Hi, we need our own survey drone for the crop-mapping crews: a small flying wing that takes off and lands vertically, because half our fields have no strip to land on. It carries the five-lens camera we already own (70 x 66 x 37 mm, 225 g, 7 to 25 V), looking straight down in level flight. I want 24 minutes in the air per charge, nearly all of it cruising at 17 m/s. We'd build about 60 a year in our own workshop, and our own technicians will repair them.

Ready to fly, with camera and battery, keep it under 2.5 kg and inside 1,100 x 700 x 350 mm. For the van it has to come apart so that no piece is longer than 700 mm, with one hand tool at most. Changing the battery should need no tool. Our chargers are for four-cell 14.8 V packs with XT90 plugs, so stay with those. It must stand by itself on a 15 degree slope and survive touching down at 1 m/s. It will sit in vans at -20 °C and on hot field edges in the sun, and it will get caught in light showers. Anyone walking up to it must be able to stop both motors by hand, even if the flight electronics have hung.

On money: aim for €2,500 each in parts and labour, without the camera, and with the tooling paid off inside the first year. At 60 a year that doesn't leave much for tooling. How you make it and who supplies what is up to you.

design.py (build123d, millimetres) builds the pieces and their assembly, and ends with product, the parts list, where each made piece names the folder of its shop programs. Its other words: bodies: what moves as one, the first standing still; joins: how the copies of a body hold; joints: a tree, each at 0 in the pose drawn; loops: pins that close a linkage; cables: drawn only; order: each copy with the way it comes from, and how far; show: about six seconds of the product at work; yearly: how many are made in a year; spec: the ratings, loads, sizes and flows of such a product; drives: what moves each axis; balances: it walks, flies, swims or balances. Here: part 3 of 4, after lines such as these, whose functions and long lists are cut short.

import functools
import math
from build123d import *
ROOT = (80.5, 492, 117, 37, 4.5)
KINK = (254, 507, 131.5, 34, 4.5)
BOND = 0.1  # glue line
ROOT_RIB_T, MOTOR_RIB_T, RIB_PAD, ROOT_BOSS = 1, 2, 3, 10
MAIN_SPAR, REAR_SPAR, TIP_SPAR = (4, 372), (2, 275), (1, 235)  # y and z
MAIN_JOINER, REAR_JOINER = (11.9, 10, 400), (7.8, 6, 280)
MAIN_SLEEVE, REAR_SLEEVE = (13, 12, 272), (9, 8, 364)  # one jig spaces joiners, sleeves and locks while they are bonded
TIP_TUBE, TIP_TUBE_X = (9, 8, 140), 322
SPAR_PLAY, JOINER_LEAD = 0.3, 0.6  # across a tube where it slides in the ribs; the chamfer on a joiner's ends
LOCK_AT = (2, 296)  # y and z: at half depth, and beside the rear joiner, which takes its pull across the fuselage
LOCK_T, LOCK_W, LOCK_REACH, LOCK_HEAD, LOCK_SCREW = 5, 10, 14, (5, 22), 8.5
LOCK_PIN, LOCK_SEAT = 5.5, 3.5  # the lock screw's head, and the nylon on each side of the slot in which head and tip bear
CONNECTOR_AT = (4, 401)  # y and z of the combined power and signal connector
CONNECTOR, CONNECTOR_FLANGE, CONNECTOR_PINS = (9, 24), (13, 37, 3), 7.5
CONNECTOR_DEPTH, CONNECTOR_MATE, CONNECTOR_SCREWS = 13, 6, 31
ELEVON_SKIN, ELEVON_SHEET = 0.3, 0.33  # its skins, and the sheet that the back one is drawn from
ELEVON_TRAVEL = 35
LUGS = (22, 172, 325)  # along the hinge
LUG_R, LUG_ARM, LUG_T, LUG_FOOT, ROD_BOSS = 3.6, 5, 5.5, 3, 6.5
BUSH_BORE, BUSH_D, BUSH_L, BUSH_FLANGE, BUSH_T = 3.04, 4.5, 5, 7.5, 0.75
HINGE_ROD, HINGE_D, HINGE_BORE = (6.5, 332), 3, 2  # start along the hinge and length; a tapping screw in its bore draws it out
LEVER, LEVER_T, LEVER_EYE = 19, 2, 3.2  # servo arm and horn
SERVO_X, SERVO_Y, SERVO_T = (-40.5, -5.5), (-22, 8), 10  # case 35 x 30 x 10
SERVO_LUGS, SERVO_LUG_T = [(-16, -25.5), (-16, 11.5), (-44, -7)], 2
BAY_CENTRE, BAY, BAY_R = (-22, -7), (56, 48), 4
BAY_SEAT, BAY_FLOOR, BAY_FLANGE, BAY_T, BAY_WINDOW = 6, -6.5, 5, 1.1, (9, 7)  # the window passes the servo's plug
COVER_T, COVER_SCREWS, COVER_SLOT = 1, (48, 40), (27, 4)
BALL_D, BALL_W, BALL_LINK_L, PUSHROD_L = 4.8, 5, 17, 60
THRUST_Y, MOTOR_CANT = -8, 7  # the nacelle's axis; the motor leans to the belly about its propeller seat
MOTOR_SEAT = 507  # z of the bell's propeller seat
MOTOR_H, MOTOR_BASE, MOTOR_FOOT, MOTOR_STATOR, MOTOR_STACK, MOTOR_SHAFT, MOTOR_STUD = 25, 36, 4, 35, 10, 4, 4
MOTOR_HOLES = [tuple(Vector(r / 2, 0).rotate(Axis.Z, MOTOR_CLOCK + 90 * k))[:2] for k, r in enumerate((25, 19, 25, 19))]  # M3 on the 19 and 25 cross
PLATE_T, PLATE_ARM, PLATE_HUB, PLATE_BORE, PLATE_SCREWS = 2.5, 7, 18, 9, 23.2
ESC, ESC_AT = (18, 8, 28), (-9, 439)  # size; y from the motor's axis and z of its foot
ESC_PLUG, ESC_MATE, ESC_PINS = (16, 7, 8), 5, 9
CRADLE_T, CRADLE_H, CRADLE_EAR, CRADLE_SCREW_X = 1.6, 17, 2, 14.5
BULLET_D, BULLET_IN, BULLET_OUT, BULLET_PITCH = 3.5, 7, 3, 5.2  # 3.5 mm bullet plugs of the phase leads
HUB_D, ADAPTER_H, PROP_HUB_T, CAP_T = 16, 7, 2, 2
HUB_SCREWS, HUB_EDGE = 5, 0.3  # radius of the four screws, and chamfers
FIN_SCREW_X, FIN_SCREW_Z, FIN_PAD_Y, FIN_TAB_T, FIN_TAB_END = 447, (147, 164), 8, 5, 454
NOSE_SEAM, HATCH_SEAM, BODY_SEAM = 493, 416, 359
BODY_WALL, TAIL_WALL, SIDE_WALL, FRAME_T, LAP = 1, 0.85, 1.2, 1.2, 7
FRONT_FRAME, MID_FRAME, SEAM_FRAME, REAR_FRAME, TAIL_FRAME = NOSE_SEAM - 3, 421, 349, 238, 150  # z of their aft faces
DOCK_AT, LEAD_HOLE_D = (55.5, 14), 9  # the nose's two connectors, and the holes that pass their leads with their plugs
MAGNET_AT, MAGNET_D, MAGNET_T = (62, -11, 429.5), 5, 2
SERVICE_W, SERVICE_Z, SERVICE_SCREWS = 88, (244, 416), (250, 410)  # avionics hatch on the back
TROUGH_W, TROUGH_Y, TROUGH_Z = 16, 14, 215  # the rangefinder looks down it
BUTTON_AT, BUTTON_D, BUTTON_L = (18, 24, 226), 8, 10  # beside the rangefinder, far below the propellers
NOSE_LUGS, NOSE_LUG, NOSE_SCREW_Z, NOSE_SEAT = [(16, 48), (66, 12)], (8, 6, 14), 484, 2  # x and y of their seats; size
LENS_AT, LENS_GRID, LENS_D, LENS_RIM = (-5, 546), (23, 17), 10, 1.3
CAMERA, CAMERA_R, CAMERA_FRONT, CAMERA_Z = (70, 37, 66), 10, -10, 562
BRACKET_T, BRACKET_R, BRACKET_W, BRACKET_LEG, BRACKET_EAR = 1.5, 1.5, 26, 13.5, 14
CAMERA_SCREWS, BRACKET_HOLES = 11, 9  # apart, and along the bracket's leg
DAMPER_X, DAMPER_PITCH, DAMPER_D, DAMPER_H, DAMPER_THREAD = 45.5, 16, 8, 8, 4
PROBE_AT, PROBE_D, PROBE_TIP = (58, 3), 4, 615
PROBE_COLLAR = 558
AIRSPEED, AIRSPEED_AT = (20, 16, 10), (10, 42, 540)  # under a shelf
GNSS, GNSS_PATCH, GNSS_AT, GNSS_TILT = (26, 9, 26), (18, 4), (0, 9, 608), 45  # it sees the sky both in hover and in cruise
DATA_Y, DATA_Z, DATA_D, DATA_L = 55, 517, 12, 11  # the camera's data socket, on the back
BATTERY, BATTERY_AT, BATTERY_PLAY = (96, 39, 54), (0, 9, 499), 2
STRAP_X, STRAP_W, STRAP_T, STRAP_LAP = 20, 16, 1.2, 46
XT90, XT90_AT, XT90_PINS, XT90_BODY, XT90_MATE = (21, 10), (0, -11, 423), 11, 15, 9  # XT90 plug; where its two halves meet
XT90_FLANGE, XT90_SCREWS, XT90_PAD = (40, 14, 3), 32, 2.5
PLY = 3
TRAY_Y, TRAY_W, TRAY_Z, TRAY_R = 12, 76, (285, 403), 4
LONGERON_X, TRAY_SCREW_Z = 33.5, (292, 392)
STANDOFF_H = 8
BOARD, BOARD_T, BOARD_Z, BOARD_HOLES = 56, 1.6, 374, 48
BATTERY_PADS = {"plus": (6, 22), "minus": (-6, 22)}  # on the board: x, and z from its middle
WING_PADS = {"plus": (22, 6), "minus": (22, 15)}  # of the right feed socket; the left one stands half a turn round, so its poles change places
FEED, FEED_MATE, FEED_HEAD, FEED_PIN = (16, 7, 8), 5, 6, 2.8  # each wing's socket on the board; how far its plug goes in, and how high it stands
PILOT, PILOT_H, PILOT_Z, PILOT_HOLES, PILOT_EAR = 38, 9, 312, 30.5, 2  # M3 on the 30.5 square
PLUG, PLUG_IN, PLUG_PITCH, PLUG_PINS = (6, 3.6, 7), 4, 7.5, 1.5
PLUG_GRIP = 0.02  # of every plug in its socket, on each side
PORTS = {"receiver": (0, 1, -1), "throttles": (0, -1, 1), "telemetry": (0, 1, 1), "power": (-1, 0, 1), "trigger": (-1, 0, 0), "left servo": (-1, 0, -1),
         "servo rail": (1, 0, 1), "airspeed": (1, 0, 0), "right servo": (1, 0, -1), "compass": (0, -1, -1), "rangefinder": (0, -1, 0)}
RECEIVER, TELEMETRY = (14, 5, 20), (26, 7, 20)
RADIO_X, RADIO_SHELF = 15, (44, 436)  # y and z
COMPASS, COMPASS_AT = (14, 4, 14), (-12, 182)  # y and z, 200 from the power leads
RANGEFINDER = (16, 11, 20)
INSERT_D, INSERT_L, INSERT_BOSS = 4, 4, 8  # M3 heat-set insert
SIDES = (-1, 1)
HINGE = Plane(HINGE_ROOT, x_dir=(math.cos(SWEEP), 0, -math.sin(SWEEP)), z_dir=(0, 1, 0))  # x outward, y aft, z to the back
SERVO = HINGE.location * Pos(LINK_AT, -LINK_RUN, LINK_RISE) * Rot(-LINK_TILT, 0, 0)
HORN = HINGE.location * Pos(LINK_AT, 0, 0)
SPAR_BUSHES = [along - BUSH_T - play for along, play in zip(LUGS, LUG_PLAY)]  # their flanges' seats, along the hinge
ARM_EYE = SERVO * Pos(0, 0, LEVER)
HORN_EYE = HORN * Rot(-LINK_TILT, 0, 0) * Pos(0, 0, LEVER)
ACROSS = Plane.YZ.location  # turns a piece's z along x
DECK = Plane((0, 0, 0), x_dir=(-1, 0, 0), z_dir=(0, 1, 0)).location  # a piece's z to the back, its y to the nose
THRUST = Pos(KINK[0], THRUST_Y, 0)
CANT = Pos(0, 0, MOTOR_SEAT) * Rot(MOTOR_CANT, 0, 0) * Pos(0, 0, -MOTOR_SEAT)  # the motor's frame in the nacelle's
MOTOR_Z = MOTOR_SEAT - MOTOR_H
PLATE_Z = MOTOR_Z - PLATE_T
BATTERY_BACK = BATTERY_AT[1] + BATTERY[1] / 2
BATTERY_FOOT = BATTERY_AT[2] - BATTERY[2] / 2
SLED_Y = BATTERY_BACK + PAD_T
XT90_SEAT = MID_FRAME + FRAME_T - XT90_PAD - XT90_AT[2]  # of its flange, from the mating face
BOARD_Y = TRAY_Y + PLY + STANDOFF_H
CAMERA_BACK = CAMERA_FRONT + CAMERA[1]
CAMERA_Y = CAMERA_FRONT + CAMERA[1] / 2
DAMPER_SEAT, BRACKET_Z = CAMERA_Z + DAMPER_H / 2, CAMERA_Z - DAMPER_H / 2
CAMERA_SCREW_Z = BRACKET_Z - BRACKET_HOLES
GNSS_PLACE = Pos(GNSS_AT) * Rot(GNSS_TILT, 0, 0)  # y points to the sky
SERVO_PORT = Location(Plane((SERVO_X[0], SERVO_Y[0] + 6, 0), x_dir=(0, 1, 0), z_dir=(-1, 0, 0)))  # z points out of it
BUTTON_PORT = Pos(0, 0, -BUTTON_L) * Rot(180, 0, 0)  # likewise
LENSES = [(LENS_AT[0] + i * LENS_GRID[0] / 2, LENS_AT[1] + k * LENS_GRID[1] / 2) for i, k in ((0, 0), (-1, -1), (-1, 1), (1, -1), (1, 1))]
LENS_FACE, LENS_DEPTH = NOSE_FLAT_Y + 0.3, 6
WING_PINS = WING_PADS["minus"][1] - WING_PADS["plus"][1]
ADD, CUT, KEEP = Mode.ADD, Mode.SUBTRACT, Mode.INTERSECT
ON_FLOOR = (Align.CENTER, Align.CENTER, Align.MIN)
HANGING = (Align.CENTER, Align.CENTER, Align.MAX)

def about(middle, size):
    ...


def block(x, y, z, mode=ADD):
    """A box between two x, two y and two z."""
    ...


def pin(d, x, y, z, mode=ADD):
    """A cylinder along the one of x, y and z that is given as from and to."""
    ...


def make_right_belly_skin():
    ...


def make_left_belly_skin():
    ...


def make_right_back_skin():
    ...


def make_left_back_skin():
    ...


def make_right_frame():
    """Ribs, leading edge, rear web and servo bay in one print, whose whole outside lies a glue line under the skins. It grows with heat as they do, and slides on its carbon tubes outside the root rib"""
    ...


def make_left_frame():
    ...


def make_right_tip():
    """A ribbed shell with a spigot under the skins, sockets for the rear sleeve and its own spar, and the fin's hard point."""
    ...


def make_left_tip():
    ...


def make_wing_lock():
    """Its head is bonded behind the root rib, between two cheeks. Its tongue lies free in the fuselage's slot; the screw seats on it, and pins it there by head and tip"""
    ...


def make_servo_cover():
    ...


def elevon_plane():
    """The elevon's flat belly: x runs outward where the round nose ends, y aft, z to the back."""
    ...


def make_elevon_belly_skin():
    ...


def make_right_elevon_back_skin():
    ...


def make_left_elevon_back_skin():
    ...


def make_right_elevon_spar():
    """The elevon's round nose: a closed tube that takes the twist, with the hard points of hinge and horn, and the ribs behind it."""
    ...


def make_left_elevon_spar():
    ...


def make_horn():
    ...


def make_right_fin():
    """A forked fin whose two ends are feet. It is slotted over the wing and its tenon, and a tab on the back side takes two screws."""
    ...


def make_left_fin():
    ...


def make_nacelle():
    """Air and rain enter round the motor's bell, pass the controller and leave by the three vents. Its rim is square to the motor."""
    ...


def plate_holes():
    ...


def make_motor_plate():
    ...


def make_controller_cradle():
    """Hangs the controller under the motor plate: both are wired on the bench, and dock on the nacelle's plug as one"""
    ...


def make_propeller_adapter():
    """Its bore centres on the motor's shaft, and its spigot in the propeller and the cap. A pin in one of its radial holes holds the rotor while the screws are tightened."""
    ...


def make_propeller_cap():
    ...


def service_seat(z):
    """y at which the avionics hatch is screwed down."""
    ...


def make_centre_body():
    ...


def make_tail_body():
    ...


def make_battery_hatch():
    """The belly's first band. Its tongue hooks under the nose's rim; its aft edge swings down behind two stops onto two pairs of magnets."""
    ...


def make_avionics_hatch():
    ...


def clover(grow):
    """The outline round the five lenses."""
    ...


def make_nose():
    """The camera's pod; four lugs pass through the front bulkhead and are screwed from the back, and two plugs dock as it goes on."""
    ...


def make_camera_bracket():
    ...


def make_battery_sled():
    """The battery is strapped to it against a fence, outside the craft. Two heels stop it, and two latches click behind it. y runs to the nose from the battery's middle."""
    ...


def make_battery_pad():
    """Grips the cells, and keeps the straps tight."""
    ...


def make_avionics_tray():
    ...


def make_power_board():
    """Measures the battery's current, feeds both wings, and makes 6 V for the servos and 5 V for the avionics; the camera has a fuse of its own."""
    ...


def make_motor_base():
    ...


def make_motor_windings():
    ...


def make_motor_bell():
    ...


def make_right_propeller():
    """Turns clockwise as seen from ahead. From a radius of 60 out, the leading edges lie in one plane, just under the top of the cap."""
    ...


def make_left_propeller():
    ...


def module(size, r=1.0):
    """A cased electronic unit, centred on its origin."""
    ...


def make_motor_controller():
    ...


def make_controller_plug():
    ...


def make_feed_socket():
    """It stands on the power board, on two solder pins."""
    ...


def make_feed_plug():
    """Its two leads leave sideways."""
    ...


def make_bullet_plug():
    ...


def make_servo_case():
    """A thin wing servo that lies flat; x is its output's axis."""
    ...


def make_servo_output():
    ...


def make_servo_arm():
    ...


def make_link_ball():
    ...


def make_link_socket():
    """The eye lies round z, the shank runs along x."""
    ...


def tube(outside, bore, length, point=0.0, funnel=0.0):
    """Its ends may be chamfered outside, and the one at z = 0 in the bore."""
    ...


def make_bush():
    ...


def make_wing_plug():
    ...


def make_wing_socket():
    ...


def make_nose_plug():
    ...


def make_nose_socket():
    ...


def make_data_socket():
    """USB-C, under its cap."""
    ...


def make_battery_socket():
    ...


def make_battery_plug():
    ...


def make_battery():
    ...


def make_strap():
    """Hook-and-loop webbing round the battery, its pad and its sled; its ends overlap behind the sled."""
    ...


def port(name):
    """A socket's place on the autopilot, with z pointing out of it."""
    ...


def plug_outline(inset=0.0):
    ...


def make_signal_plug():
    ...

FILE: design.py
def make_autopilot():
    with BuildPart() as pilot:
        with BuildSketch(Plane.ZX):
            RectangleRounded(PILOT, PILOT, 3)
        extrude(amount=PILOT_H)
        with Locations(Plane.ZX.offset(PILOT_EAR)), GridLocations(PILOT_HOLES + 1, PILOT_HOLES + 1, 2, 2):
            Box(8, 8, PILOT_H, align=ON_FLOOR, mode=CUT)
        with Locations(Plane.ZX), GridLocations(PILOT_HOLES, PILOT_HOLES, 2, 2):
            Hole(3.2 / 2)
        with BuildSketch(*[Plane(port(name)) for name in PORTS]):
            add(plug_outline(PLUG_GRIP))
        extrude(amount=-PLUG_IN, mode=CUT)
    return pilot.part


def make_satellite_receiver():
    with BuildPart() as receiver:
        block(about(0, GNSS[0]), (0, GNSS[1] - GNSS_PATCH[1]), about(0, GNSS[2]))
        block(about(0, GNSS_PATCH[0]), (0, GNSS[1]), about(0, GNSS_PATCH[0]))  # patch antenna
    return receiver.part


def make_rangefinder():
    with BuildPart() as finder:
        Box(*RANGEFINDER, align=ON_FLOOR)
        with GridLocations(7, 0, 2, 1):
            Cylinder(2.6, 1, align=ON_FLOOR, mode=CUT)  # laser and receiver
    return finder.part


def make_airspeed_sensor():
    with BuildPart() as sensor:
        Box(*AIRSPEED, align=HANGING)
        for y in (-6, -2):
            pin(2.2, (0, AIRSPEED[0] / 2 + 3), y, 2.5 - AIRSPEED[2])
    return sensor.part


def make_probe():
    """Pitot-static tube; z = 0 is its collar's seat."""
    length = PROBE_TIP - PROBE_COLLAR
    with BuildPart() as probe:
        Cylinder(PROBE_D / 2, length, align=ON_FLOOR)
        chamfer(probe.edges().sort_by(Axis.Z)[-1], 0.6)
        pin(1.4, 0, 0, (length - 12, length), CUT)
        pin(PROBE_D + 2.6, 0, 0, (-4, 0))
        for y in about(0, 3.4):
            pin(2.2, 0, y, (-9, 0))
    return probe.part


def make_arming_button():
    """Its socket has four pins: in and out of each pole."""
    with BuildPart() as button:
        pin(BUTTON_D, 0, 0, (-BUTTON_L, 0))
        pin(BUTTON_D + 2, 0, 0, (0, 1.5))
        pin(BUTTON_D - 2, 0, 0, (0, 3))
        extrude(BUTTON_PORT * plug_outline(PLUG_GRIP), amount=-PLUG_IN, mode=CUT)
    return button.part


def make_camera():
    with BuildPart() as camera:
        block(about(0, CAMERA[0]), (CAMERA_FRONT, CAMERA_BACK), about(CAMERA_Z, CAMERA[2]))
        fillet(camera.edges().filter_by(Axis.Y), CAMERA_R)
        extrude(Plane.XZ.offset(-CAMERA_FRONT) * clover(0), amount=CAMERA_FRONT - LENS_FACE)
        for x, z in LENSES:
            add(on_back(x, LENS_FACE, z) * make_lens(0), mode=CUT)
        for s in SIDES:
            for y in about(CAMERA_Y, CAMERA_SCREWS):
                pin(3, (s * CAMERA[0] / 2, s * (CAMERA[0] / 2 - 6)), y, CAMERA_SCREW_Z, CUT)
    return camera.part


def make_camera_damper():
    """A silicone bobbin with a stud at one end and a tapped hole at the other."""
    with BuildPart() as bobbin:
        Cylinder(DAMPER_D / 2, DAMPER_H, align=ON_FLOOR)
        Cylinder(3 / 2, INSERT_L, align=HANGING)
        pin(3, 0, 0, (DAMPER_H - DAMPER_THREAD, DAMPER_H), CUT)
    return bobbin.part


def make_lens(edge=0.4):
    with BuildPart() as lens:
        Cylinder(LENS_D / 2, LENS_DEPTH, align=ON_FLOOR)
        if edge:
            chamfer(lens.edges().sort_by(Axis.Z)[0], edge)
        pin(LENS_D + LENS_RIM, 0, 0, (LENS_DEPTH - 1, LENS_DEPTH))  # its collar is shut in the case
    return lens.part


# ================================================================ Standard parts
def screw(d, length, head, high, kind="cap"):
    """The origin is the middle of the face that bears on the work, or of the top of a countersunk head."""
    with BuildPart() as part:
        with BuildSketch(Plane.XZ):
            with BuildLine():
                if kind == "countersunk":
                    Polyline((0, 0), (head / 2, 0), (d / 2, -high), (d / 2, 0.25 - length), (d / 2 - 0.25, -length), (0, -length), close=True)
                else:
                    point = 0.8 * d if kind == "tapping" else 0.12 * d
                    rim, crown = {"cap": (0.9, 0.46), "button": (0.15, 0.24), "tapping": (0.5, 0.33)}[kind]
                    Polyline((head / 2, rim * high), (head / 2, 0), (d / 2, 0), (d / 2, point - length), (0.2 if kind == "tapping" else d / 2 - point, -length), (0, -length), (0, high), (crown * head, high))
                    SagittaArc((crown * head, high), (head / 2, rim * high), 0.04 * head * (kind != "cap") + 0.01)
            make_face()
        revolve(axis=Axis.Z)
        with BuildSketch(Plane.XY.offset(0 if kind == "countersunk" else high)):
            if kind == "tapping":
                for turn in (0, 90):
                    Rectangle(d, 0.22 * d, rotation=turn)
            else:
                RegularPolygon({"cap": 0.39, "button": 0.33, "countersunk": 0.32}[kind] * d, 6, major_radius=False)
        extrude(amount=-0.6 * high, mode=CUT)
    return part.part


def make_set_screw():
    with BuildPart() as part:
        Cylinder(4 / 2, 4, align=HANGING)
        with BuildSketch():
            RegularPolygon(1, 6, major_radius=False)
        extrude(amount=-1.5, mode=CUT)
    return part.part

def hexagon(across_flats, bore, high):
    with BuildPart() as part:
        with BuildSketch():
            RegularPolygon(across_flats / 2, 6, major_radius=False)
            Circle(bore / 2, mode=CUT)
        extrude(amount=high)
    return part.part


def make_lock_nut():
    with BuildPart() as nut:
        add(hexagon(4, 2, 1.6))
        pin(3.6, 0, 0, (1, 2.2))
        Hole(2 / 2)
    return nut.part


def insert(d, length):
    with BuildPart() as part:
        Cylinder((d + 1) / 2, length, align=HANGING)
        Hole(d / 2)
    return part.part


def threaded_rod(d, length):
    with BuildPart() as part:
        Cylinder(d / 2, length, align=HANGING)
    return part.part


# ================================================================ Places
def across(v):
    return Vector(-v.X, v.Y, v.Z)


def both(*places, flip="X"):
    """The left places and then the right ones, for a piece that is symmetric across its own x, y or z."""
    planes = [Plane(p) for p in places]
    return [Location(Plane(across(p.origin), x_dir=across(p.x_dir) * (-1 if flip == "X" else 1), z_dir=across(p.z_dir) * (-1 if flip == "Z" else 1))) for p in planes] + list(places)


def on_back(x, y, z):
    return Pos(x, y, z) * DECK


def spanwise(x, at):
    return Pos(x, *at) * ACROSS


def square(size):
    return [(i * size / 2, k * size / 2) for i in SIDES for k in SIDES]


BALL_OUT = Pos((LEVER_T + BALL_W) / 2, 0, 0)
ARM_BALL, HORN_BALL = (ARM_EYE * BALL_OUT).position, (HORN_EYE * BALL_OUT).position
PUSH = (HORN_BALL - ARM_BALL).normalized()
PILOT_AT = Pos(0, BOARD_Y, PILOT_Z)
MOTORS = [Pos(s * KINK[0], THRUST_Y, 0) * CANT for s in SIDES]  # both drives are the same unit
SHAFT = Plane(CANT).z_dir
ESC_PLACE = Pos(0, *ESC_AT)
BULLETS = [ESC_PLACE * Pos(k * BULLET_PITCH, 0, ESC[2]) for k in (-1, 0, 1)]
AIRSPEED_PLACE = Location(Plane(AIRSPEED_AT, x_dir=(1, 0, 0), z_dir=(0, 1, 0)))
BRACKET_PLACE = Location(Plane((CAMERA[0] / 2 + BRACKET_T, CAMERA_Y, BRACKET_Z), x_dir=(0, -1, 0), z_dir=(0, 0, -1)))
DAMPERS = [Pos(DAMPER_X, y, DAMPER_SEAT) * Rot(180, 0, 0) for y in about(CAMERA_Y, DAMPER_PITCH)]  # z points aft
RANGEFINDER_AT = Pos(0, TROUGH_Y + 0.5 + RANGEFINDER[1] / 2, TROUGH_Z + FRAME_T)
BUTTON_PLACE = on_back(*BUTTON_AT)
FEED_PLACE = on_back(WING_PADS["plus"][0], BOARD_Y + BOARD_T, BOARD_Z + WING_PADS["plus"][1] + WING_PINS / 2) * Rot(0, 0, 90)
RADIO_AT = {name: Pos(s * RADIO_X, RADIO_SHELF[0] - size[1] / 2, RADIO_SHELF[1]) for name, size, s in (("receiver", RECEIVER, -1), ("telemetry", TELEMETRY, 1))}

if __name__ == "__main__":
    here = Location()
    button_screw, small_tapping, long_tapping = screw(3, 6, 5.7, 1.65, "button"), screw(2.2, 6.5, 4.2, 1.8, "tapping"), screw(2.2, 9.5, 4.2, 1.8, "tapping")
    short_screw, m3_insert, magnet = screw(3, 5, 5.7, 1.65, "button"), insert(3, INSERT_L), tube(MAGNET_D, 0, MAGNET_T)
    link_eyes = [eye * ACROSS for eye in (ARM_EYE, HORN_EYE)]
    rod_ends = ((ARM_BALL, PUSH), (HORN_BALL, -PUSH))
    hub_top = MOTOR_SEAT + ADAPTER_H + PROP_HUB_T + CAP_T
    four = [Rot(0, 0, 90 * k) for k in range(4)]
    fin_screws = [(FIN_SCREW_X, FIN_PAD_Y, z) for z in FIN_SCREW_Z]
    nose_screws = [(x, y, NOSE_SCREW_Z) for x, y in NOSE_LUGS]
    board_holes = [(x, BOARD_Z + z) for x, z in square(BOARD_HOLES)]
    pilot_holes = [(x, PILOT_Z + z) for x, z in square(PILOT_HOLES)]

    def copies(piece, *places, flip="X"):
        return [place * piece for place in both(*places, flip=flip)]

    def many(piece, places):
        return [place * piece for place in places]

    def on_motors(piece, *places):
        return [motor * place * piece for motor in MOTORS for place in places]

    assembly = Compound(children=[
        here * make_centre_body(),  # Centre body-1
        here * make_tail_body(),  # Tail body-1
        here * make_nose(),  # Nose-1
        here * make_battery_hatch(),  # Battery hatch-1
        here * make_avionics_hatch(),  # Avionics hatch-1
        here * make_left_belly_skin(),  # Left belly skin-1
        here * make_right_belly_skin(),  # Right belly skin-1
        here * make_left_back_skin(),  # Left back skin-1
        here * make_right_back_skin(),  # Right back skin-1
        here * make_left_frame(),  # Left frame-1
        here * make_right_frame(),  # Right frame-1
        here * make_left_tip(),  # Left tip-1
        here * make_right_tip(),  # Right tip-1
        here * make_left_elevon_spar(),  # Left elevon spar-1
        here * make_right_elevon_spar(),  # Right elevon spar-1
        both(elevon_plane().location)[0] * make_left_elevon_back_skin(),  # Left elevon back skin-1
        elevon_plane().location * make_right_elevon_back_skin(),  # Right elevon back skin-1
        *copies(make_elevon_belly_skin(), elevon_plane().location * Pos(0, 0, ELEVON_SKIN / 2), flip="Z"),  # Elevon belly skin
        here * make_left_fin(),  # Left fin-1
        here * make_right_fin(),  # Right fin-1
        *copies(tube(*MAIN_SLEEVE, funnel=0.3), spanwise(ROOT[0], MAIN_SPAR)),  # Main sleeve
        *copies(tube(*REAR_SLEEVE, funnel=0.3), spanwise(ROOT[0], REAR_SPAR)),  # Rear sleeve
        *copies(tube(*TIP_TUBE, point=0.3), spanwise(TIP_TUBE_X, TIP_SPAR)),  # Tip spar
        spanwise(-MAIN_JOINER[2] / 2, MAIN_SPAR) * tube(*MAIN_JOINER, point=JOINER_LEAD),  # Main joiner-1
        spanwise(-REAR_JOINER[2] / 2, REAR_SPAR) * tube(*REAR_JOINER, point=JOINER_LEAD),  # Rear joiner-1
        *copies(make_wing_lock(), Pos(ROOT[0] + RIB_PAD, *LOCK_AT) * Rot(-90, 0, 0), flip="Y"),  # Wing lock
        *copies(screw(3, 8, LOCK_PIN, 3), on_back(ROOT[0] - LOCK_SCREW, LOCK_AT[0] + LOCK_T / 2, LOCK_AT[1])),  # Lock screw
        *copies(make_wing_plug(), spanwise(ROOT[0], CONNECTOR_AT), flip="Y"),  # Wing plug
        *copies(make_wing_socket(), spanwise(ROOT[0], CONNECTOR_AT) * Rot(0, 180, 0), flip="Y"),  # Wing socket
        *copies(screw(2, 6, 4.48, 1.24, "countersunk"), *[spanwise(ROOT[0], (CONNECTOR_AT[0], z)) for z in about(CONNECTOR_AT[1], CONNECTOR_SCREWS)]),  # Wing socket screw
        *copies(m3_insert, *[on_back(*p) for p in fin_screws]),  # Fin insert
        *copies(screw(3, 10, 5.7, 1.65, "button"), *[on_back(*p) * Pos(0, 0, FIN_TAB_T) for p in fin_screws]),  # Fin screw
        *copies(make_bush(), *[HINGE.location * Pos(along + LUG_T, 0, 0) * ACROSS for along in LUGS]),  # Hinge bush
        *copies(make_bush(), *[HINGE.location * Pos(seat, 0, 0) * ACROSS for seat in SPAR_BUSHES]),  # Elevon bush
        *copies(tube(HINGE_D, HINGE_BORE, HINGE_ROD[1], point=0.3), HINGE.location * Pos(HINGE_ROD[0], 0, 0) * ACROSS),  # Hinge rod
        *copies(insert(4, 5), HINGE.location * Pos(HINGE_ROD[0] - 5, 0, 0) * Rot(0, -90, 0)),  # Rod insert
        *copies(make_set_screw(), HINGE.location * Pos(HINGE_ROD[0] - 4, 0, 0) * Rot(0, -90, 0)),  # Rod screw
        *copies(make_horn(), HORN * ACROSS, flip="Z"),  # Horn
        *copies(make_servo_case(), SERVO, flip="Z"),  # Servo case
        *many(make_signal_plug(), [place * SERVO_PORT for place in both(SERVO, flip="Z")]),  # Servo plug
        *copies(make_servo_output(), SERVO, flip="Y"),  # Servo output
        *copies(make_servo_arm(), SERVO, flip="Y"),  # Servo arm
        *copies(button_screw, SERVO * Pos(LEVER_T / 2, 0, 0) * ACROSS),  # Arm screw
        *copies(small_tapping, *[SERVO * Pos(x, y, SERVO_LUG_T / 2) for x, y in SERVO_LUGS]),  # Servo screw
        *copies(make_servo_cover(), SERVO * Pos(0, 0, BAY_SEAT + COVER_T / 2), flip="Z"),  # Servo cover
        *copies(small_tapping, *[SERVO * Pos(*BAY_CENTRE, BAY_SEAT + COVER_T) * p for p in GridLocations(*COVER_SCREWS, 2, 2)]),  # Cover screw
        *copies(make_link_ball(), ARM_EYE * BALL_OUT * ACROSS, HORN_EYE * BALL_OUT * ACROSS),  # Link ball
        *copies(make_link_socket(), *[Location(Plane(at, x_dir=way, z_dir=HINGE.x_dir)) for at, way in rod_ends], flip="Z"),  # Link socket
        *copies(threaded_rod(2, PUSHROD_L), Location(Plane((ARM_BALL + HORN_BALL) / 2 + PUSH * PUSHROD_L / 2, z_dir=PUSH))),  # Pushrod
        *copies(hexagon(4, 2, 1.6), *[Location(Plane(at + way * BALL_LINK_L, x_dir=HINGE.x_dir, z_dir=way)) for at, way in rod_ends]),  # Pushrod nut
        *copies(screw(2, 10, 3.8, 2), *[eye * Pos(0, 0, LEVER_T / 2 + BALL_W) for eye in link_eyes]),  # Link screw
        *copies(make_lock_nut(), *[eye * Pos(0, 0, -LEVER_T / 2) * Rot(180, 0, 0) for eye in link_eyes]),  # Link nut
        *copies(make_nacelle(), THRUST),  # Nacelle
        *on_motors(insert(2, INSERT_L), *[Pos(x, y, PLATE_Z) for x, y in plate_holes()]),  # Nacelle insert
        *on_motors(make_controller_plug(), ESC_PLACE),  # Controller plug
        *on_motors(make_motor_controller(), ESC_PLACE),  # Motor controller
        *on_motors(make_controller_cradle(), here),  # Controller cradle
        *on_motors(screw(2, 5, 3.8, 2), *[Pos(s * CRADLE_SCREW_X, 0, PLATE_Z - CRADLE_EAR) * Rot(180, 0, 0) for s in SIDES]),  # Cradle screw
        *on_motors(make_bullet_plug(), *BULLETS),  # Bullet plug
        *on_motors(make_motor_plate(), Pos(0, 0, PLATE_Z)),  # Motor plate
        *on_motors(screw(2, 6, 3.8, 2), *[Pos(x, y, MOTOR_Z) for x, y in plate_holes()]),  # Plate screw
        *on_motors(make_motor_base(), Pos(0, 0, MOTOR_Z)),  # Motor base
        *on_motors(make_motor_windings(), Pos(0, 0, MOTOR_Z)),  # Motor windings
        *on_motors(make_motor_bell(), Pos(0, 0, MOTOR_Z)),  # Motor bell
        *on_motors(button_screw, *[Pos(x, y, PLATE_Z) * Rot(180, 0, 0) for x, y in MOTOR_HOLES]),  # Motor screw
        *on_motors(make_propeller_adapter(), Pos(0, 0, MOTOR_SEAT)),  # Propeller adapter
        MOTORS[0] * Pos(0, 0, MOTOR_SEAT + ADAPTER_H) * make_left_propeller(),  # Left propeller-1
        MOTORS[1] * Pos(0, 0, MOTOR_SEAT + ADAPTER_H) * make_right_propeller(),  # Right propeller-1
        *on_motors(make_propeller_cap(), Pos(0, 0, hub_top - CAP_T)),  # Propeller cap
        *on_motors(screw(2, 14, 4.48, 1.24, "countersunk"), *[turn * Pos(HUB_SCREWS, 0, hub_top) for turn in four]),  # Hub screw
        here * make_camera(),  # Camera-1
        *many(make_lens(), [on_back(x, LENS_FACE, z) for x, z in LENSES]),  # Lens
        *copies(make_camera_bracket(), BRACKET_PLACE),  # Camera bracket
        *copies(button_screw, *[spanwise(CAMERA[0] / 2 + BRACKET_T, (y, CAMERA_SCREW_Z)) for y in about(CAMERA_Y, CAMERA_SCREWS)]),  # Camera screw
        *copies(m3_insert, *DAMPERS),  # Camera insert
        *copies(make_camera_damper(), *DAMPERS),  # Camera damper
        *copies(short_screw, *[place * Pos(0, 0, DAMPER_H + BRACKET_T) for place in DAMPERS]),  # Damper screw
        on_back(0, DATA_Y, DATA_Z) * make_data_socket(),  # Data socket-1
        *copies(make_nose_plug(), Pos(*DOCK_AT, NOSE_SEAM)),  # Nose plug
        *copies(make_nose_socket(), Pos(*DOCK_AT, NOSE_SEAM) * Rot(0, 180, 0)),  # Nose socket
        Pos(*PROBE_AT, PROBE_COLLAR) * make_probe(),  # Probe-1
        AIRSPEED_PLACE * make_airspeed_sensor(),  # Airspeed sensor-1
        *copies(m3_insert, *[on_back(*p) for p in nose_screws]),  # Nose insert
        *copies(button_screw, *[on_back(*p) * Pos(0, 0, NOSE_SEAT) for p in nose_screws]),  # Nose screw
        on_back(0, SLED_Y, BATTERY_AT[2]) * make_battery_sled(),  # Battery sled-1
        on_back(0, BATTERY_BACK, BATTERY_AT[2]) * make_battery_pad(),  # Battery pad-1
        Pos(BATTERY_AT) * make_battery(),  # Battery-1
        *copies(make_strap(), Pos(STRAP_X, *BATTERY_AT[1:])),  # Battery strap
        Pos(XT90_AT) * make_battery_socket(),  # Battery socket-1
        *copies(button_screw, Pos(XT90_SCREWS / 2, XT90_AT[1], MID_FRAME + FRAME_T)),  # Battery socket screw
        Pos(XT90_AT) * make_battery_plug(),  # Battery plug-1
        *copies(magnet, on_back(*MAGNET_AT)),  # Body magnet
        *copies(magnet, on_back(*MAGNET_AT) * Pos(0, 0, -BOND - MAGNET_T)),  # Hatch magnet
        on_back(0, TRAY_Y, BOARD_Z) * make_avionics_tray(),  # Avionics tray-1
        *copies(long_tapping, *[on_back(LONGERON_X, TRAY_Y + PLY, z) for z in TRAY_SCREW_Z]),  # Avionics tray screw
        *many(hexagon(5.5, 3, STANDOFF_H), [on_back(x, TRAY_Y + PLY, z) for x, z in board_holes]),  # Board standoff
        *many(tube(6.5, 3, STANDOFF_H), [on_back(x, TRAY_Y + PLY, z) for x, z in pilot_holes]),  # Autopilot damper
        *many(button_screw, [on_back(x, TRAY_Y, z) * Rot(180, 0, 0) for x, z in board_holes + pilot_holes]),  # Standoff screw
        on_back(0, BOARD_Y, BOARD_Z) * make_power_board(),  # Power board-1
        *many(button_screw, [on_back(x, BOARD_Y + BOARD_T, z) for x, z in board_holes]),  # Board screw
        *copies(make_feed_socket(), FEED_PLACE),  # Feed socket
        *copies(make_feed_plug(), FEED_PLACE * Pos(0, 0, FEED[2])),  # Feed plug
        PILOT_AT * make_autopilot(),  # Autopilot-1
        *many(short_screw, [on_back(x, BOARD_Y + PILOT_EAR, z) for x, z in pilot_holes]),  # Autopilot screw
        *many(make_signal_plug(), [PILOT_AT * port(name) for name in PORTS]),  # Signal plug
        RADIO_AT["receiver"] * module(RECEIVER),  # Control receiver-1
        RADIO_AT["telemetry"] * module(TELEMETRY),  # Telemetry radio-1
        GNSS_PLACE * make_satellite_receiver(),  # Satellite receiver-1
        Pos(0, COMPASS_AT[0] + COMPASS[1] / 2, COMPASS_AT[1]) * module(COMPASS),  # Compass-1
        RANGEFINDER_AT * make_rangefinder(),  # Rangefinder-1
        BUTTON_PLACE * make_arming_button(),  # Arming button-1
        BUTTON_PLACE * BUTTON_PORT * make_signal_plug(),  # Button plug-1
        *many(m3_insert, [on_back(0, service_seat(z), z) for z in SERVICE_SCREWS]),  # Hatch insert
        *many(button_screw, [on_back(0, service_seat(z) + NOSE_SEAT, z) for z in SERVICE_SCREWS]),  # Hatch screw
    ])


# ================================================================ Product
RED, DARK_RED, CARBON = "#b02412 paint", "#9a1414 paint", "#232323 paint"
CARBON_DENSITY = 0.00155  # g a mm3
X, Y, Z = Vector(1, 0, 0), Vector(0, 1, 0), Vector(0, 0, 1)


def made(name, material, finish, **more):
    return {name: {"folder": name.lower().replace(" ", "_"), "material": material, "finish": finish, **more}}


def unit(bought, material, finish, grams, **more):
    return {"bought": bought, "material": material, "finish": finish, "grams": grams, **more}


def carbon(outside, bore, length, ordered):
    return unit(f"carbon fibre tube {outside:g} x {bore:g} x {length:g}, {ordered}", "carbon fibre", "black plastic", round(math.pi / 4 * (outside ** 2 - bore ** 2) * length * CARBON_DENSITY, 1))


def tapped(d, start, end):
    return {"male": False, "d": d, "pitch": {2: 0.4, 3: 0.5}[d], "from": list(start), "to": list(end)}


MOTOR = "brushless outrunner motor 3510, 900 KV, 14.8 V, 400 W, 35 A for 30 s, shaft 4"
WING_SERVO = "hobby servo thin wing 30 x 10 x 35, 6 V, steel gears, 0.59 N m, plug-in lead"
BALL_LINK = "ball link M2, ball 4.8, without play"
FIVE_LENS = "five-lens multispectral camera, 7 to 25 V, 4 W, USB"
PIECES = {
    **{k: v for name in ("Centre body", "Tail body", "Nose", "Battery hatch", "Avionics hatch") for k, v in made(name, "PA12", RED).items()},
    **{k: v for hand in ("Left", "Right") for name, material, finish in (
        ("belly skin", "ASA", CARBON), ("back skin", "ASA", CARBON), ("frame", "PA12", "black plastic"), ("tip", "PA12", CARBON),
        ("elevon spar", "PA12", RED), ("elevon back skin", "ASA", RED), ("fin", "PA12", RED)) for k, v in made(f"{hand} {name}", material, finish).items()},
    **made("Elevon belly skin", "ASA", RED),
    **made("Avionics tray", "plywood", "plywood"),
    **made("Controller cradle", "PA12", "black plastic"),
    **made("Nacelle", "PA12", DARK_RED, inside="black plastic"),
    **made("Wing lock", "aluminium 6061-T6", "aluminium", threads=[tapped(3, (-RIB_PAD - LOCK_SCREW, 0, -LOCK_T / 2), (-RIB_PAD - LOCK_SCREW, 0, LOCK_T / 2))]),
    **made("Horn", "phenolic laminate", "black plastic"),
    **made("Servo cover", "ASA", "black plastic"),
    **made("Motor plate", "aluminium 6061-T6", "black anodised", threads=[tapped(2, (x, 0, 0), (x, 0, PLATE_T)) for x in about(0, 2 * CRADLE_SCREW_X)]),
    **made("Propeller adapter", "aluminium 6061-T6", "clear anodised aluminium"),
    **made("Propeller cap", "aluminium 6061-T6", "clear anodised aluminium"),
    **made("Camera bracket", "aluminium 5052-H32", "aluminium"),
    **made("Battery sled", "PA12", "black plastic"),
    **made("Battery pad", "foam", "black rubber"),
    **made("Power board", "FR4", "green plastic"),
    "Main sleeve": carbon(*MAIN_SLEEVE, "bore H9, chamfered"), "Rear sleeve": carbon(*REAR_SLEEVE, "bore H9, chamfered"), "Tip spar": carbon(*TIP_TUBE, "chamfered"),
    "Main joiner": carbon(*MAIN_JOINER, "ground h9, chamfered"), "Rear joiner": carbon(*REAR_JOINER, "ground h9, chamfered"),
    "Hinge rod": carbon(HINGE_D, HINGE_BORE, HINGE_ROD[1], "ground h8, chamfered"),
    **{name: unit("flanged plain bush 3 x 4.5 x 5, flange 7.5, bore E10, plastic", "filled pa6 with solid lubricant", "dark grey plastic", 0.09) for name in ("Hinge bush", "Elevon bush")},
    "Motor base": unit(MOTOR, "aluminium 7075", "black anodised", 13, threads=[tapped(3, (x, y, 0), (x, y, MOTOR_FOOT)) for x, y in MOTOR_HOLES]),
    "Motor windings": unit(MOTOR, "copper on silicon steel", "copper", 41),
    "Motor bell": unit(MOTOR, "aluminium and steel", "chrome", 42, threads=[tapped(2, (x, y, MOTOR_H), (x, y, MOTOR_H - 3.7)) for x, y in ((HUB_SCREWS, 0), (0, HUB_SCREWS), (-HUB_SCREWS, 0), (0, -HUB_SCREWS))]),
    "Motor controller": unit("brushless speed controller 40 A, 3 to 6 cells, potted, stops on loss of its throttle signal, with its own current limit, a supply socket and three 3.5 mm sockets", "FR4 in resin", "black plastic", 14),
    "Controller plug": unit("power and signal connector 2 + 2 pins, 40 A, plug", "PA6 and gilded brass", "black plastic", 2),
    "Bullet plug": unit("gilded bullet plug 3.5 mm, 40 A, sleeved", "brass", "brass", 0.5),
    "Left propeller": unit("carbon propeller 275 x 115, anticlockwise", "carbon fibre", "#3c3c3e plastic", 12),
    "Right propeller": unit("carbon propeller 275 x 115, clockwise", "carbon fibre", "#3c3c3e plastic", 12),
    "Servo case": unit(WING_SERVO, "aluminium", "black anodised", 26),
    "Servo output": unit(WING_SERVO, "steel", "steel", 2, threads=[tapped(3, (-LEVER_T / 2, 0, 0), (-7, 0, 0))]),
    "Servo arm": unit("aluminium servo arm, 25 teeth, 19 mm, tapped M2", "aluminium", "#1c7fb8 paint", 1.2, threads=[tapped(2, (LEVER_T / 2, 0, LEVER), (-LEVER_T / 2, 0, LEVER))]),
    "Link ball": unit(BALL_LINK, "brass", "brass", 0.4),
    "Link socket": unit(BALL_LINK, "PA6", "black plastic", 0.3, threads=[tapped(2, (BALL_LINK_L, 0, 0), (BALL_LINK_L - 9, 0, 0))]),
    "Wing plug": unit("power and signal connector 2 + 5 pins, 40 A, plug", "PA6 and gilded brass", "black plastic", 5),
    "Wing socket": unit("power and signal connector 2 + 5 pins, 40 A, socket", "PA6 and gilded brass", "black plastic", 5, threads=[
        tapped(2, (0, y, RIB_PAD), (0, y, RIB_PAD + CONNECTOR_FLANGE[2])) for y in about(0, CONNECTOR_SCREWS)]),
    **{f"Feed {half}": unit(f"keyed power connector 2 pins, 9 pitch, 40 A, {kind}", "PA6 and gilded brass", "black plastic", 2) for half, kind in (("plug", "angled plug"), ("socket", "board socket"))},
    **{f"Nose {half}": unit(f"docking connector 4 pins, 2 A, {half}", "PA6 and gilded brass", "black plastic", 0.7) for half in ("plug", "socket")},
    "Data socket": unit("sealed USB-C panel socket 12 mm, 5 V, with cap and plug-in lead", "PA6 and silicone", "black plastic", 3),
    "Battery": unit("lithium polymer battery pack, 4 cells, 14.8 V, 4.8 Ah, 30 C, protected, with fuse, balancer and thermistor", "lithium polymer", "#2b56a0 plastic", 450),
    "Battery plug": unit("XT90 connector, 90 A, anti-spark, female", "PA6 and gilded brass", "yellow plastic", 7),
    "Battery socket": unit("XT90 panel connector, 90 A, male", "PA6 and gilded brass", "yellow plastic", 9, threads=[
        tapped(3, (x, 0, XT90_SEAT), (x, 0, XT90_SEAT - XT90_FLANGE[2])) for x in about(0, XT90_SCREWS)]),
    "Battery strap": unit("hook-and-loop strap 16 x 250", "fabric", "black fabric", 3.4, flexible=True),
    "Camera": unit(FIVE_LENS, "aluminium and glass", "#8c1014 paint", 215, threads=[
        tapped(3, (s * CAMERA[0] / 2, y, CAMERA_SCREW_Z), (s * (CAMERA[0] / 2 - 6), y, CAMERA_SCREW_Z)) for s in SIDES for y in about(CAMERA_Y, CAMERA_SCREWS)]),
    "Lens": unit(FIVE_LENS, "glass", "#0c0c0c plastic", 2),
    "Camera damper": unit("vibration damper 8 x 8, M3 stud and M3 hole, 9 N/mm", "silicone on brass", "black rubber", 1, threads=[
        {**tapped(3, (0, 0, 0), (0, 0, -INSERT_L)), "male": True}, tapped(3, (0, 0, DAMPER_H), (0, 0, DAMPER_H - DAMPER_THREAD))]),
    "Probe": unit("pitot-static tube 4 x 66", "stainless steel", "stainless steel", 4),
    "Airspeed sensor": unit("differential pressure sensor module, CAN bus, 5 V", "FR4 and plastic", "black plastic", 4),
    "Autopilot": unit("autopilot 38 x 38 with gyroscopes, accelerometers and barometer, 5 V 2 W", "FR4 and plastic", "dark grey plastic", 18),
    "Autopilot damper": unit("vibration damper M3 x 8, tapped at both ends", "silicone on brass", "yellow rubber", 0.6, threads=[tapped(3, (0, 0, 0), (0, 0, STANDOFF_H))]),
    "Board standoff": unit("hexagon standoff M3 x 8, female-female, 5.5 across flats, aluminium", "aluminium", "aluminium", 0.45, threads=[tapped(3, (0, 0, 0), (0, 0, STANDOFF_H))]),
    **{name: unit("latching signal plug, 4 pins, 1.5 pitch, 3 A", "PA6", "white plastic", 0.2) for name in ("Signal plug", "Servo plug", "Button plug")},
    "Control receiver": unit("control receiver 2.4 GHz with ceramic antenna, 5 V", "FR4 in shrink sleeve", "black plastic", 3),
    "Telemetry radio": unit("telemetry radio 915 MHz with helical antenna, 5 V", "FR4 in shrink sleeve", "grey plastic", 8),
    "Satellite receiver": unit("satellite receiver with patch antenna, CAN bus, 5 V", "FR4 and ceramic", "#c89a50 plastic", 14),
    "Compass": unit("three-axis compass module, 5 V", "FR4 in shrink sleeve", "black plastic", 1),
    "Rangefinder": unit("laser rangefinder module, 5 V", "FR4 and plastic", "black plastic", 7),
    "Arming button": unit("arming push button 8 mm, latching, two poles, 30 V 0.5 A, with a 4-pin socket", "plastic", "black plastic", 2),
    **{name: {"bought": size} for size, names in {
        "ISO7380 M3x6": ("Arm screw", "Motor screw", "Camera screw", "Nose screw", "Standoff screw", "Board screw", "Hatch screw", "Battery socket screw"),
        "ISO7380 M3x5": ("Autopilot screw", "Damper screw"), "ISO7380 M3x10": ("Fin screw",), "ISO4762 M3x8": ("Lock screw",),
        "ISO4762 M2x5": ("Cradle screw",), "ISO4762 M2x6": ("Plate screw",), "ISO4762 M2x10": ("Link screw",),
        "ISO10642 M2x6": ("Wing socket screw",), "ISO10642 M2x14": ("Hub screw",), "ISO4026 M4x4": ("Rod screw",),
        "ISO4032 M2": ("Pushrod nut",), "ISO10511 M2": ("Link nut",),
        "TAPPING 2.2x6.5": ("Servo screw", "Cover screw"), "TAPPING 2.2x9.5": ("Avionics tray screw",),
        "INSERT M3x4": ("Fin insert", "Camera insert", "Nose insert", "Hatch insert"), "INSERT M2x4": ("Nacelle insert",), "INSERT M4x5": ("Rod insert",),
        f"ROD M2x{PUSHROD_L}": ("Pushrod",), f"MAGNET {MAGNET_D}x{MAGNET_T}": ("Body magnet", "Hatch magnet")}.items() for name in names},
}


def numbered(name, count, first=1):
    return [f"{name}-{first + k}" for k in range(count)]


def put(names, way=None, travel=0, **more):
    step = {"put": [names] if isinstance(names, str) else list(names), **more}
    return {**step, "from": list(way), "travel": travel} if way is not None else step


def lead(d, finish, *points):
    """A cable on the airframe, through places and the ways that it runs there."""
    return {"d": d, "finish": f"{finish} rubber", "through": [["airframe", list(Vector(at)), list(Vector(way).normalized())] for at, way in points]}


def plug_end(name):
    place = Plane(PILOT_AT * port(name))
    return place.origin + place.z_dir * (PLUG[2] - PLUG_IN), place.z_dir


def on_board(x, z, up=0.0):
    return Vector(x, BOARD_Y + BOARD_T + up, BOARD_Z + z)


# Places and ways of the slack loops in the power board's leads, on the right side
BATTERY_PIGTAIL = [((3, -8, 377.5), (0.3, -0.1, -1)), ((15, -12.5, 367), (1, -0.4, -0.1)), ((27.5, -19, 372.5), (0.6, -0.5, 1)), ((28, -18.5, 399), (-0.2, 0.3, 1)),
                   ((18.5, -10, 409.5), (-1, 0.6, 0.2)), ((7.5, 3.5, 403.5), (-0.3, 1, -0.8))]
WING_PIGTAILS = [[((32, 35, 379), (1, -0.3, -0.1)), ((42, 23, 377.5), (0.1, -1, 0)), ((40.5, 7.5, 382), (0.2, -1, 0.5)), ((51.5, -1, 390), (1, 0, 0.4))],
                 [((32.5, 35, 391), (1, -0.3, 0.5)), ((40.5, 25.5, 399.5), (0, -1, 0.5)), ((39.5, 9, 404.5), (0.3, -1, 0.2)), ((52.5, 0, 407.5), (1, 0, 0.1))]]

BODIES = {"airframe": []}
JOINS, TAPED, PLUGGED, JOINTS, LOOPS, DRIVES, CABLES, WING_STEPS, LATE_STEPS = ([] for _ in range(9))

for hand, s, n in (("Left", -1, 1), ("Right", 1, 2)):
    side = hand.lower()

    def one(name):
        return f"{name}-{n}"

    def own(name):
        return f"{hand} {name}-1"

    def several(name, count):
        return numbered(name, count, 1 + (n - 1) * count)

    def sided(v):
        return across(Vector(v)) if s < 0 else Vector(v)

    def wing_lead(d, finish, *points):
        return lead(d, finish, *[(sided(at), sided(way)) for at, way in points])

    out, along, normal = X * s, sided(HINGE.x_dir), sided(Plane(SERVO).z_dir)
    axis = list(along * s)  # a positive angle swings both elevons to the back
    balls, sockets, lock_nuts, link_screws, link_nuts = (several(name, 2) for name in ("Link ball", "Link socket", "Pushrod nut", "Link screw", "Link nut"))
    skins, elevon_skins = [own("belly skin"), own("back skin")], [one("Elevon belly skin"), own("elevon back skin")]
    motor = MOTORS[n - 1]

    BODIES[f"{side} propeller"] = [one("Motor bell"), one("Propeller adapter"), own("propeller"), one("Propeller cap"), *several("Hub screw", 4)]
    BODIES[f"{side} elevon"] = [own("elevon spar"), *elevon_skins, *several("Elevon bush", 3), one("Horn"), one("Hinge rod"), one("Rod insert"), one("Rod screw"), balls[1], link_screws[1], link_nuts[1]]
    BODIES[f"{side} servo arm"] = [one("Servo output"), one("Servo arm"), one("Arm screw"), balls[0], link_screws[0], link_nuts[0]]
    BODIES[f"{side} pushrod"] = [one("Pushrod"), *sockets, *lock_nuts]
    JOINTS += [
        {"name": f"{side} propeller", "type": "hinge", "on": "airframe", "moves": f"{side} propeller", "at": list((motor * Pos(0, 0, MOTOR_Z + MOTOR_H / 2)).position), "axis": list(SHAFT * -s)},
        {"name": f"{side} elevon", "type": "hinge", "on": "airframe", "moves": f"{side} elevon", "at": list(sided(HINGE.from_local_coords((LUGS[1] + LUG_T / 2, 0, 0)))), "axis": axis, "range": [-ELEVON_TRAVEL, ELEVON_TRAVEL]},
        {"name": f"{side} servo", "type": "hinge", "on": "airframe", "moves": f"{side} servo arm", "at": list(sided((SERVO * Pos(SERVO_X[1] - 4, 0, 0)).position)), "axis": axis},
        # both ends of the pushrod are ball joints that work in one plane
        {"name": f"{side} pushrod", "type": "hinge", "on": f"{side} servo arm", "moves": f"{side} pushrod", "at": list(sided(ARM_BALL)), "axis": axis}]
    LOOPS.append({"between": [f"{side} pushrod", f"{side} elevon"], "at": list(sided(HORN_BALL)), "axis": axis})
    DRIVES += [
        {"joint": f"{side} propeller", "by": [one("Motor base"), one("Motor bell")], "rated": 0.25, "peak": 0.34, "speed": 60000, "brake": False},
        # the servo turns its own arm, and the elevon follows at 1:1 through the pushrod
        {"joint": f"{side} elevon", "by": [one("Servo case"), one("Servo output")], "rated": 0.2, "peak": 0.59, "speed": 500, "brake": False}]

    bonded = [(skin, other) for skin in skins for other in (own("frame"), own("tip"))] + [(skins[0], one("Nacelle"))]
    bonded += [(own("frame"), other) for other in (one("Main sleeve"), one("Rear sleeve"), own("tip"), one("Nacelle"), one("Wing lock"), one("Wing plug"), *several("Hinge bush", 3))]
    bonded += [(own("elevon spar"), other) for other in (one("Horn"), *elevon_skins, *several("Elevon bush", 3))]
    bonded += [(one("Tip spar"), own("tip")), (one("Controller plug"), one("Nacelle")), (one("Nose plug"), "Nose-1"), (one("Nose socket"), "Centre body-1"),
               (one("Body magnet"), "Centre body-1"), (one("Hatch magnet"), "Battery hatch-1")]
    TAPED.append((one("Motor controller"), one("Controller cradle")))
    JOINS.append([one("Feed socket"), "Power board-1", "solder"])
    PLUGGED += [(one("Feed plug"), one("Feed socket")), (one("Servo plug"), one("Servo case")), *((plug, one("Motor controller")) for plug in several("Bullet plug", 3))]
    heat_set = [(one("Rod insert"), own("elevon spar")), (f"Hatch insert-{n}", "Tail body-1" if n == 1 else "Centre body-1")]
    heat_set += [(copy, host) for name, count, host in (("Fin insert", 2, own("tip")), ("Nacelle insert", 4, one("Nacelle")), ("Nose insert", 2, "Nose-1"), ("Camera insert", 2, "Nose-1"))
                 for copy in several(name, count)]
    JOINS += [[*pair, "glue"] for pair in bonded] + [[one("Body magnet"), one("Hatch magnet"), "magnet"]]
    JOINS += [[*pair, "press"] for pair in heat_set]  # knurled, and melted in with a hot tip
    JOINS += [[one("Battery strap"), other, "tie"] for other in ("Battery-1", "Battery sled-1")]  # closed by hook and loop

    WING_STEPS += [
        {"group": f"{side} nacelle", "steps": [put(one("Nacelle")), put(several("Nacelle insert", 4), SHAFT, 40), put(one("Controller plug"), SHAFT, 85)]},
        {"group": f"{side} tip", "steps": [put(own("tip")), put(several("Fin insert", 2), Y, 15), put(one("Tip spar"), -out, 55)]},
        {"group": f"{side} controller", "steps": [put(one("Controller cradle")), put(one("Motor controller"), -SHAFT, 30)]},
        # the bullet plugs hang on the motor's leads, and the controller is pushed onto them
        {"group": f"{side} motor", "steps": [
            put([one("Motor base"), one("Motor windings"), one("Motor bell")]), put(one("Motor plate"), -SHAFT, 15), put(several("Motor screw", 4), -SHAFT, 15),
            put(several("Bullet plug", 3), -SHAFT, 15), put(f"@{side} controller", -SHAFT, 30), put(several("Cradle screw", 2), -SHAFT, 50)]},
        {"group": f"{side} servo", "steps": [put([one("Servo case"), one("Servo output")]), put(one("Servo arm"), along, 15), put(one("Arm screw"), along, 15),
                                             put(one("Servo plug"), -along, 8)]},
        {"group": f"{side} pushrod", "steps": [
            put(one("Pushrod")), put(lock_nuts[0], -sided(PUSH), 20), put(lock_nuts[1], sided(PUSH), 20),
            put([sockets[0], balls[0]], -sided(PUSH), 20), put([sockets[1], balls[1]], sided(PUSH), 20)]},
        {"group": f"{side} elevon", "steps": [
            put(own("elevon spar")), put(one("Rod insert"), -along, 15), put(several("Elevon bush", 3), path=[list(along * BUSH_L), list(sided(HINGE.y_dir) * -25)]),
            put(one("Horn"), Y, 30), put(elevon_skins[0], -Y, 30), put(elevon_skins[1], Y, 30)]},
        {"group": f"{side} wing", "steps": [
            put(own("frame")), put([one("Main sleeve"), one("Rear sleeve")], -out, 380), put(several("Hinge bush", 3), along, 10),
            put(one("Wing lock"), path=[list(out * 18.5), list(Y * 40)]), put(one("Wing plug"), path=[list(out * 153), list(Y * 40)]),
            put(f"@{side} nacelle", Z, 130), put(f"@{side} tip", out, 130), put(skins[0], -Y, 60), put(skins[1], Y, 60),
            put(f"@{side} motor", SHAFT, 90), put(several("Plate screw", 4), SHAFT, 45),
            put(f"@{side} servo", normal, 30), put(several("Servo screw", 3), normal, 30), put(one("Servo cover"), normal, 30), put(several("Cover screw", 4), normal, 20),
            put(f"@{side} elevon", sided(HINGE.y_dir), 40), put(one("Hinge rod"), -along, 350), put(one("Rod screw"), -along, 15),
            put(f"@{side} pushrod", Y, 30), put(link_screws, along, 20), put(link_nuts, -along, 10)]}]
    LATE_STEPS += [
        put(f"@{side} wing", out, 180), put(one("Lock screw"), Y, 30), put(own("fin"), -Z, 130), put(several("Fin screw", 2), Y, 20),
        put(one("Propeller adapter"), SHAFT, 20), put(own("propeller"), SHAFT, 20), put(one("Propeller cap"), SHAFT, 20), put(several("Hub screw", 4), SHAFT, 25)]

    y, z = CONNECTOR_AT
    cups, root_cups = ROOT[0] + CONNECTOR_DEPTH, ROOT[0] - CONNECTOR_DEPTH
    servo, foot = Plane(SERVO), ESC_AT[1] - ESC_PLUG[2]
    aft_lead, fore_lead = ("red", "black")[::s]  # the left feed and wing connectors stand half a turn round
    for d, finish, cup, contact, lane in ((3.3, fore_lead, (y, z + CONNECTOR_PINS), -ESC_PINS / 2, 0), (3.3, aft_lead, (y, z - CONNECTOR_PINS), ESC_PINS / 2, -7), (1.6, "white", (y + 2, z), 0, 6)):
        end, bend = ((MOTORS[1] * Pos(contact, ESC_AT[0], height)).position for height in (foot, foot - 18 - 0.8 * contact))
        CABLES.append(wing_lead(d, finish, ((cups, *cup), X), ((150, lane, cup[1]), X), ((215, lane, bend.Z - 13), X), (bend + Vector(-13, 1, -13), X), (bend, SHAFT), (end, SHAFT)))
    for finish, bullet, k in zip(("red", "black", "yellow"), BULLETS, (-1, 0, 1)):
        CABLES.append(lead(3.1, finish, ((motor * bullet * Pos(0, 0, BULLET_OUT)).position, SHAFT), ((motor * Pos(3.4 * k, 4 - MOTOR_BASE / 2, MOTOR_Z + MOTOR_FOOT + 0.5)).position, SHAFT)))
    for finish, apart in (("brown", -1.3), ("red", 0), ("orange", 1.3)):
        # a slack bow lets the servo be lifted out of its bay and unplugged
        CABLES.append(wing_lead(1.3, finish, ((cups, y - 2, z + apart), X), ((120 + apart, -7, MAIN_SPAR[1] + 4), -Z), ((118 + apart, 0, 335), -Z), ((126, 3, 326 + apart), X), ((134 - apart, 5, 335), Z),
                                ((146, 7, 355 + apart), X), ((160 + apart, 9, 340), -Z), *[(servo.from_local_coords((x, SERVO_Y[0] + 6 - apart, 0)), servo.x_dir) for x in (BAY_CENTRE[0] - BAY[0] / 2, SERVO_X[0] - PLUG[2] + PLUG_IN)]))
    for finish, pad, cup, route in ((aft_lead, WING_PADS["plus"], z - CONNECTOR_PINS, WING_PIGTAILS[0]), (fore_lead, WING_PADS["minus"], z + CONNECTOR_PINS, WING_PIGTAILS[1])):
        CABLES.append(wing_lead(3.3, finish, (on_board(*pad, FEED[2] + FEED_HEAD / 2) + X * FEED[1] / 2, X), *route, ((root_cups, y, cup), X)))
    CABLES.append(wing_lead(2.4, "orange", plug_end("right servo"), ((46, 16, 330), (0.2, -0.1, 1)), ((50, 14.5, MAIN_SPAR[1]), Z), ((52, 9, 391), (0.3, -0.4, 1)), ((root_cups, y - 2, z), X)))
    # the throttle line: from the autopilot to one pole of the arming button, and from that pole's other pin to the wing socket
    inlet, outlet = (Vector(BUTTON_AT[0] + s * pins * PLUG_PINS, BUTTON_AT[1] - BUTTON_L - PLUG[2] + PLUG_IN, BUTTON_AT[2]) for pins in (0.5, 1.5))
    lane = X * (s * PLUG_PINS / 2)
    crossing = [((0, 11, 256), -X)] if s < 0 else []  # the button is on the right
    to_wing = [((34, 15, 264), (1, 0.2, 0.2)), ((54, 13, 290), Z), ((55, 13, 372), Z), ((root_cups, y + 2, z), X)]
    CABLES += [lead(1.2, "white", (plug_end("throttles")[0] + lane, -Z), (Vector(14, 17, 262) + lane, (0.2, -0.4, -1)), (inlet + Vector(0, -7, 7), -Z), (inlet, Y)),
               lead(1.2, "white", (outlet, -Y), (outlet + Vector(0, -10, 9), Z), *crossing, *[(sided(at), sided(way)) for at, way in to_wing])]

# Supply rails
#   14.8 V, 26 A in hover, 58 A at full throttle and 68 A at most, as each controller limits its own current to 33 A: fused and protected battery,
#   XT90 plug, 12 AWG pair, shunts on the power board, its two 40 A feed plugs, 14 AWG pairs, wing connectors, controller plugs, two 40 A controllers.
#   6 V, 3 A: a 1.5 A fuse, the board's first converter, the autopilot's servo rail, the wing connectors' signal pins, two servos (1.3 A each at stall).
#   5 V, 1 A: a 0.75 A fuse and the second converter, to the autopilot alone (with the current and voltage signals).
#   14.8 V, 0.3 A: a 1 A fuse of its own, the left nose connector, the camera.
# Each motor takes three phase leads from its controller, which has a throttle line; each servo has a three-wire lead.
# Feed, wing and controller connectors have the same pinout on both sides. The motors are wired alike, and one controller is set to run in reverse.
# Compass, rangefinder, both radios and camera trigger each have a lead to an autopilot socket; airspeed sensor and
# satellite receiver share one, on a CAN bus through the right nose connector. Leads of several cores are drawn as one cable
# Each throttle line runs from the autopilot to a pole of the arming button, and only from there to its wing socket and controller: opened, the button
# stops both motors whatever the autopilot does. Pulling the XT90 plug cuts the supply.
# The wing sockets are screwed in while the bay is empty, and their leads are plugged to board and autopilot once the tray is in. Only the battery socket
# is soldered to the board: its looped leads let the tray stand clear of the hatch.
for finish, pole, s in (("red", "plus", 1), ("black", "minus", -1)):
    x, (y, z) = s * XT90_PINS / 2, XT90_AT[1:]
    CABLES += [lead(4, finish, ((38 + x, -2, BATTERY_FOOT), -Z), ((19 + x, -6 + 2.5 * s, 455), (-1, -0.2, -0.2)), ((x, y, z + XT90_BODY), -Z)),
               lead(4, finish, ((x, y, z - XT90_BODY - 5), -Z), *[((s * u, v, w), (s * a, b, c)) for (u, v, w), (a, b, c) in BATTERY_PIGTAIL], (on_board(*BATTERY_PADS[pole], -BOARD_T), Y))]
dock_x, dock_y = DOCK_AT
sensor, sky = Plane(AIRSPEED_PLACE), Plane(GNSS_PLACE)
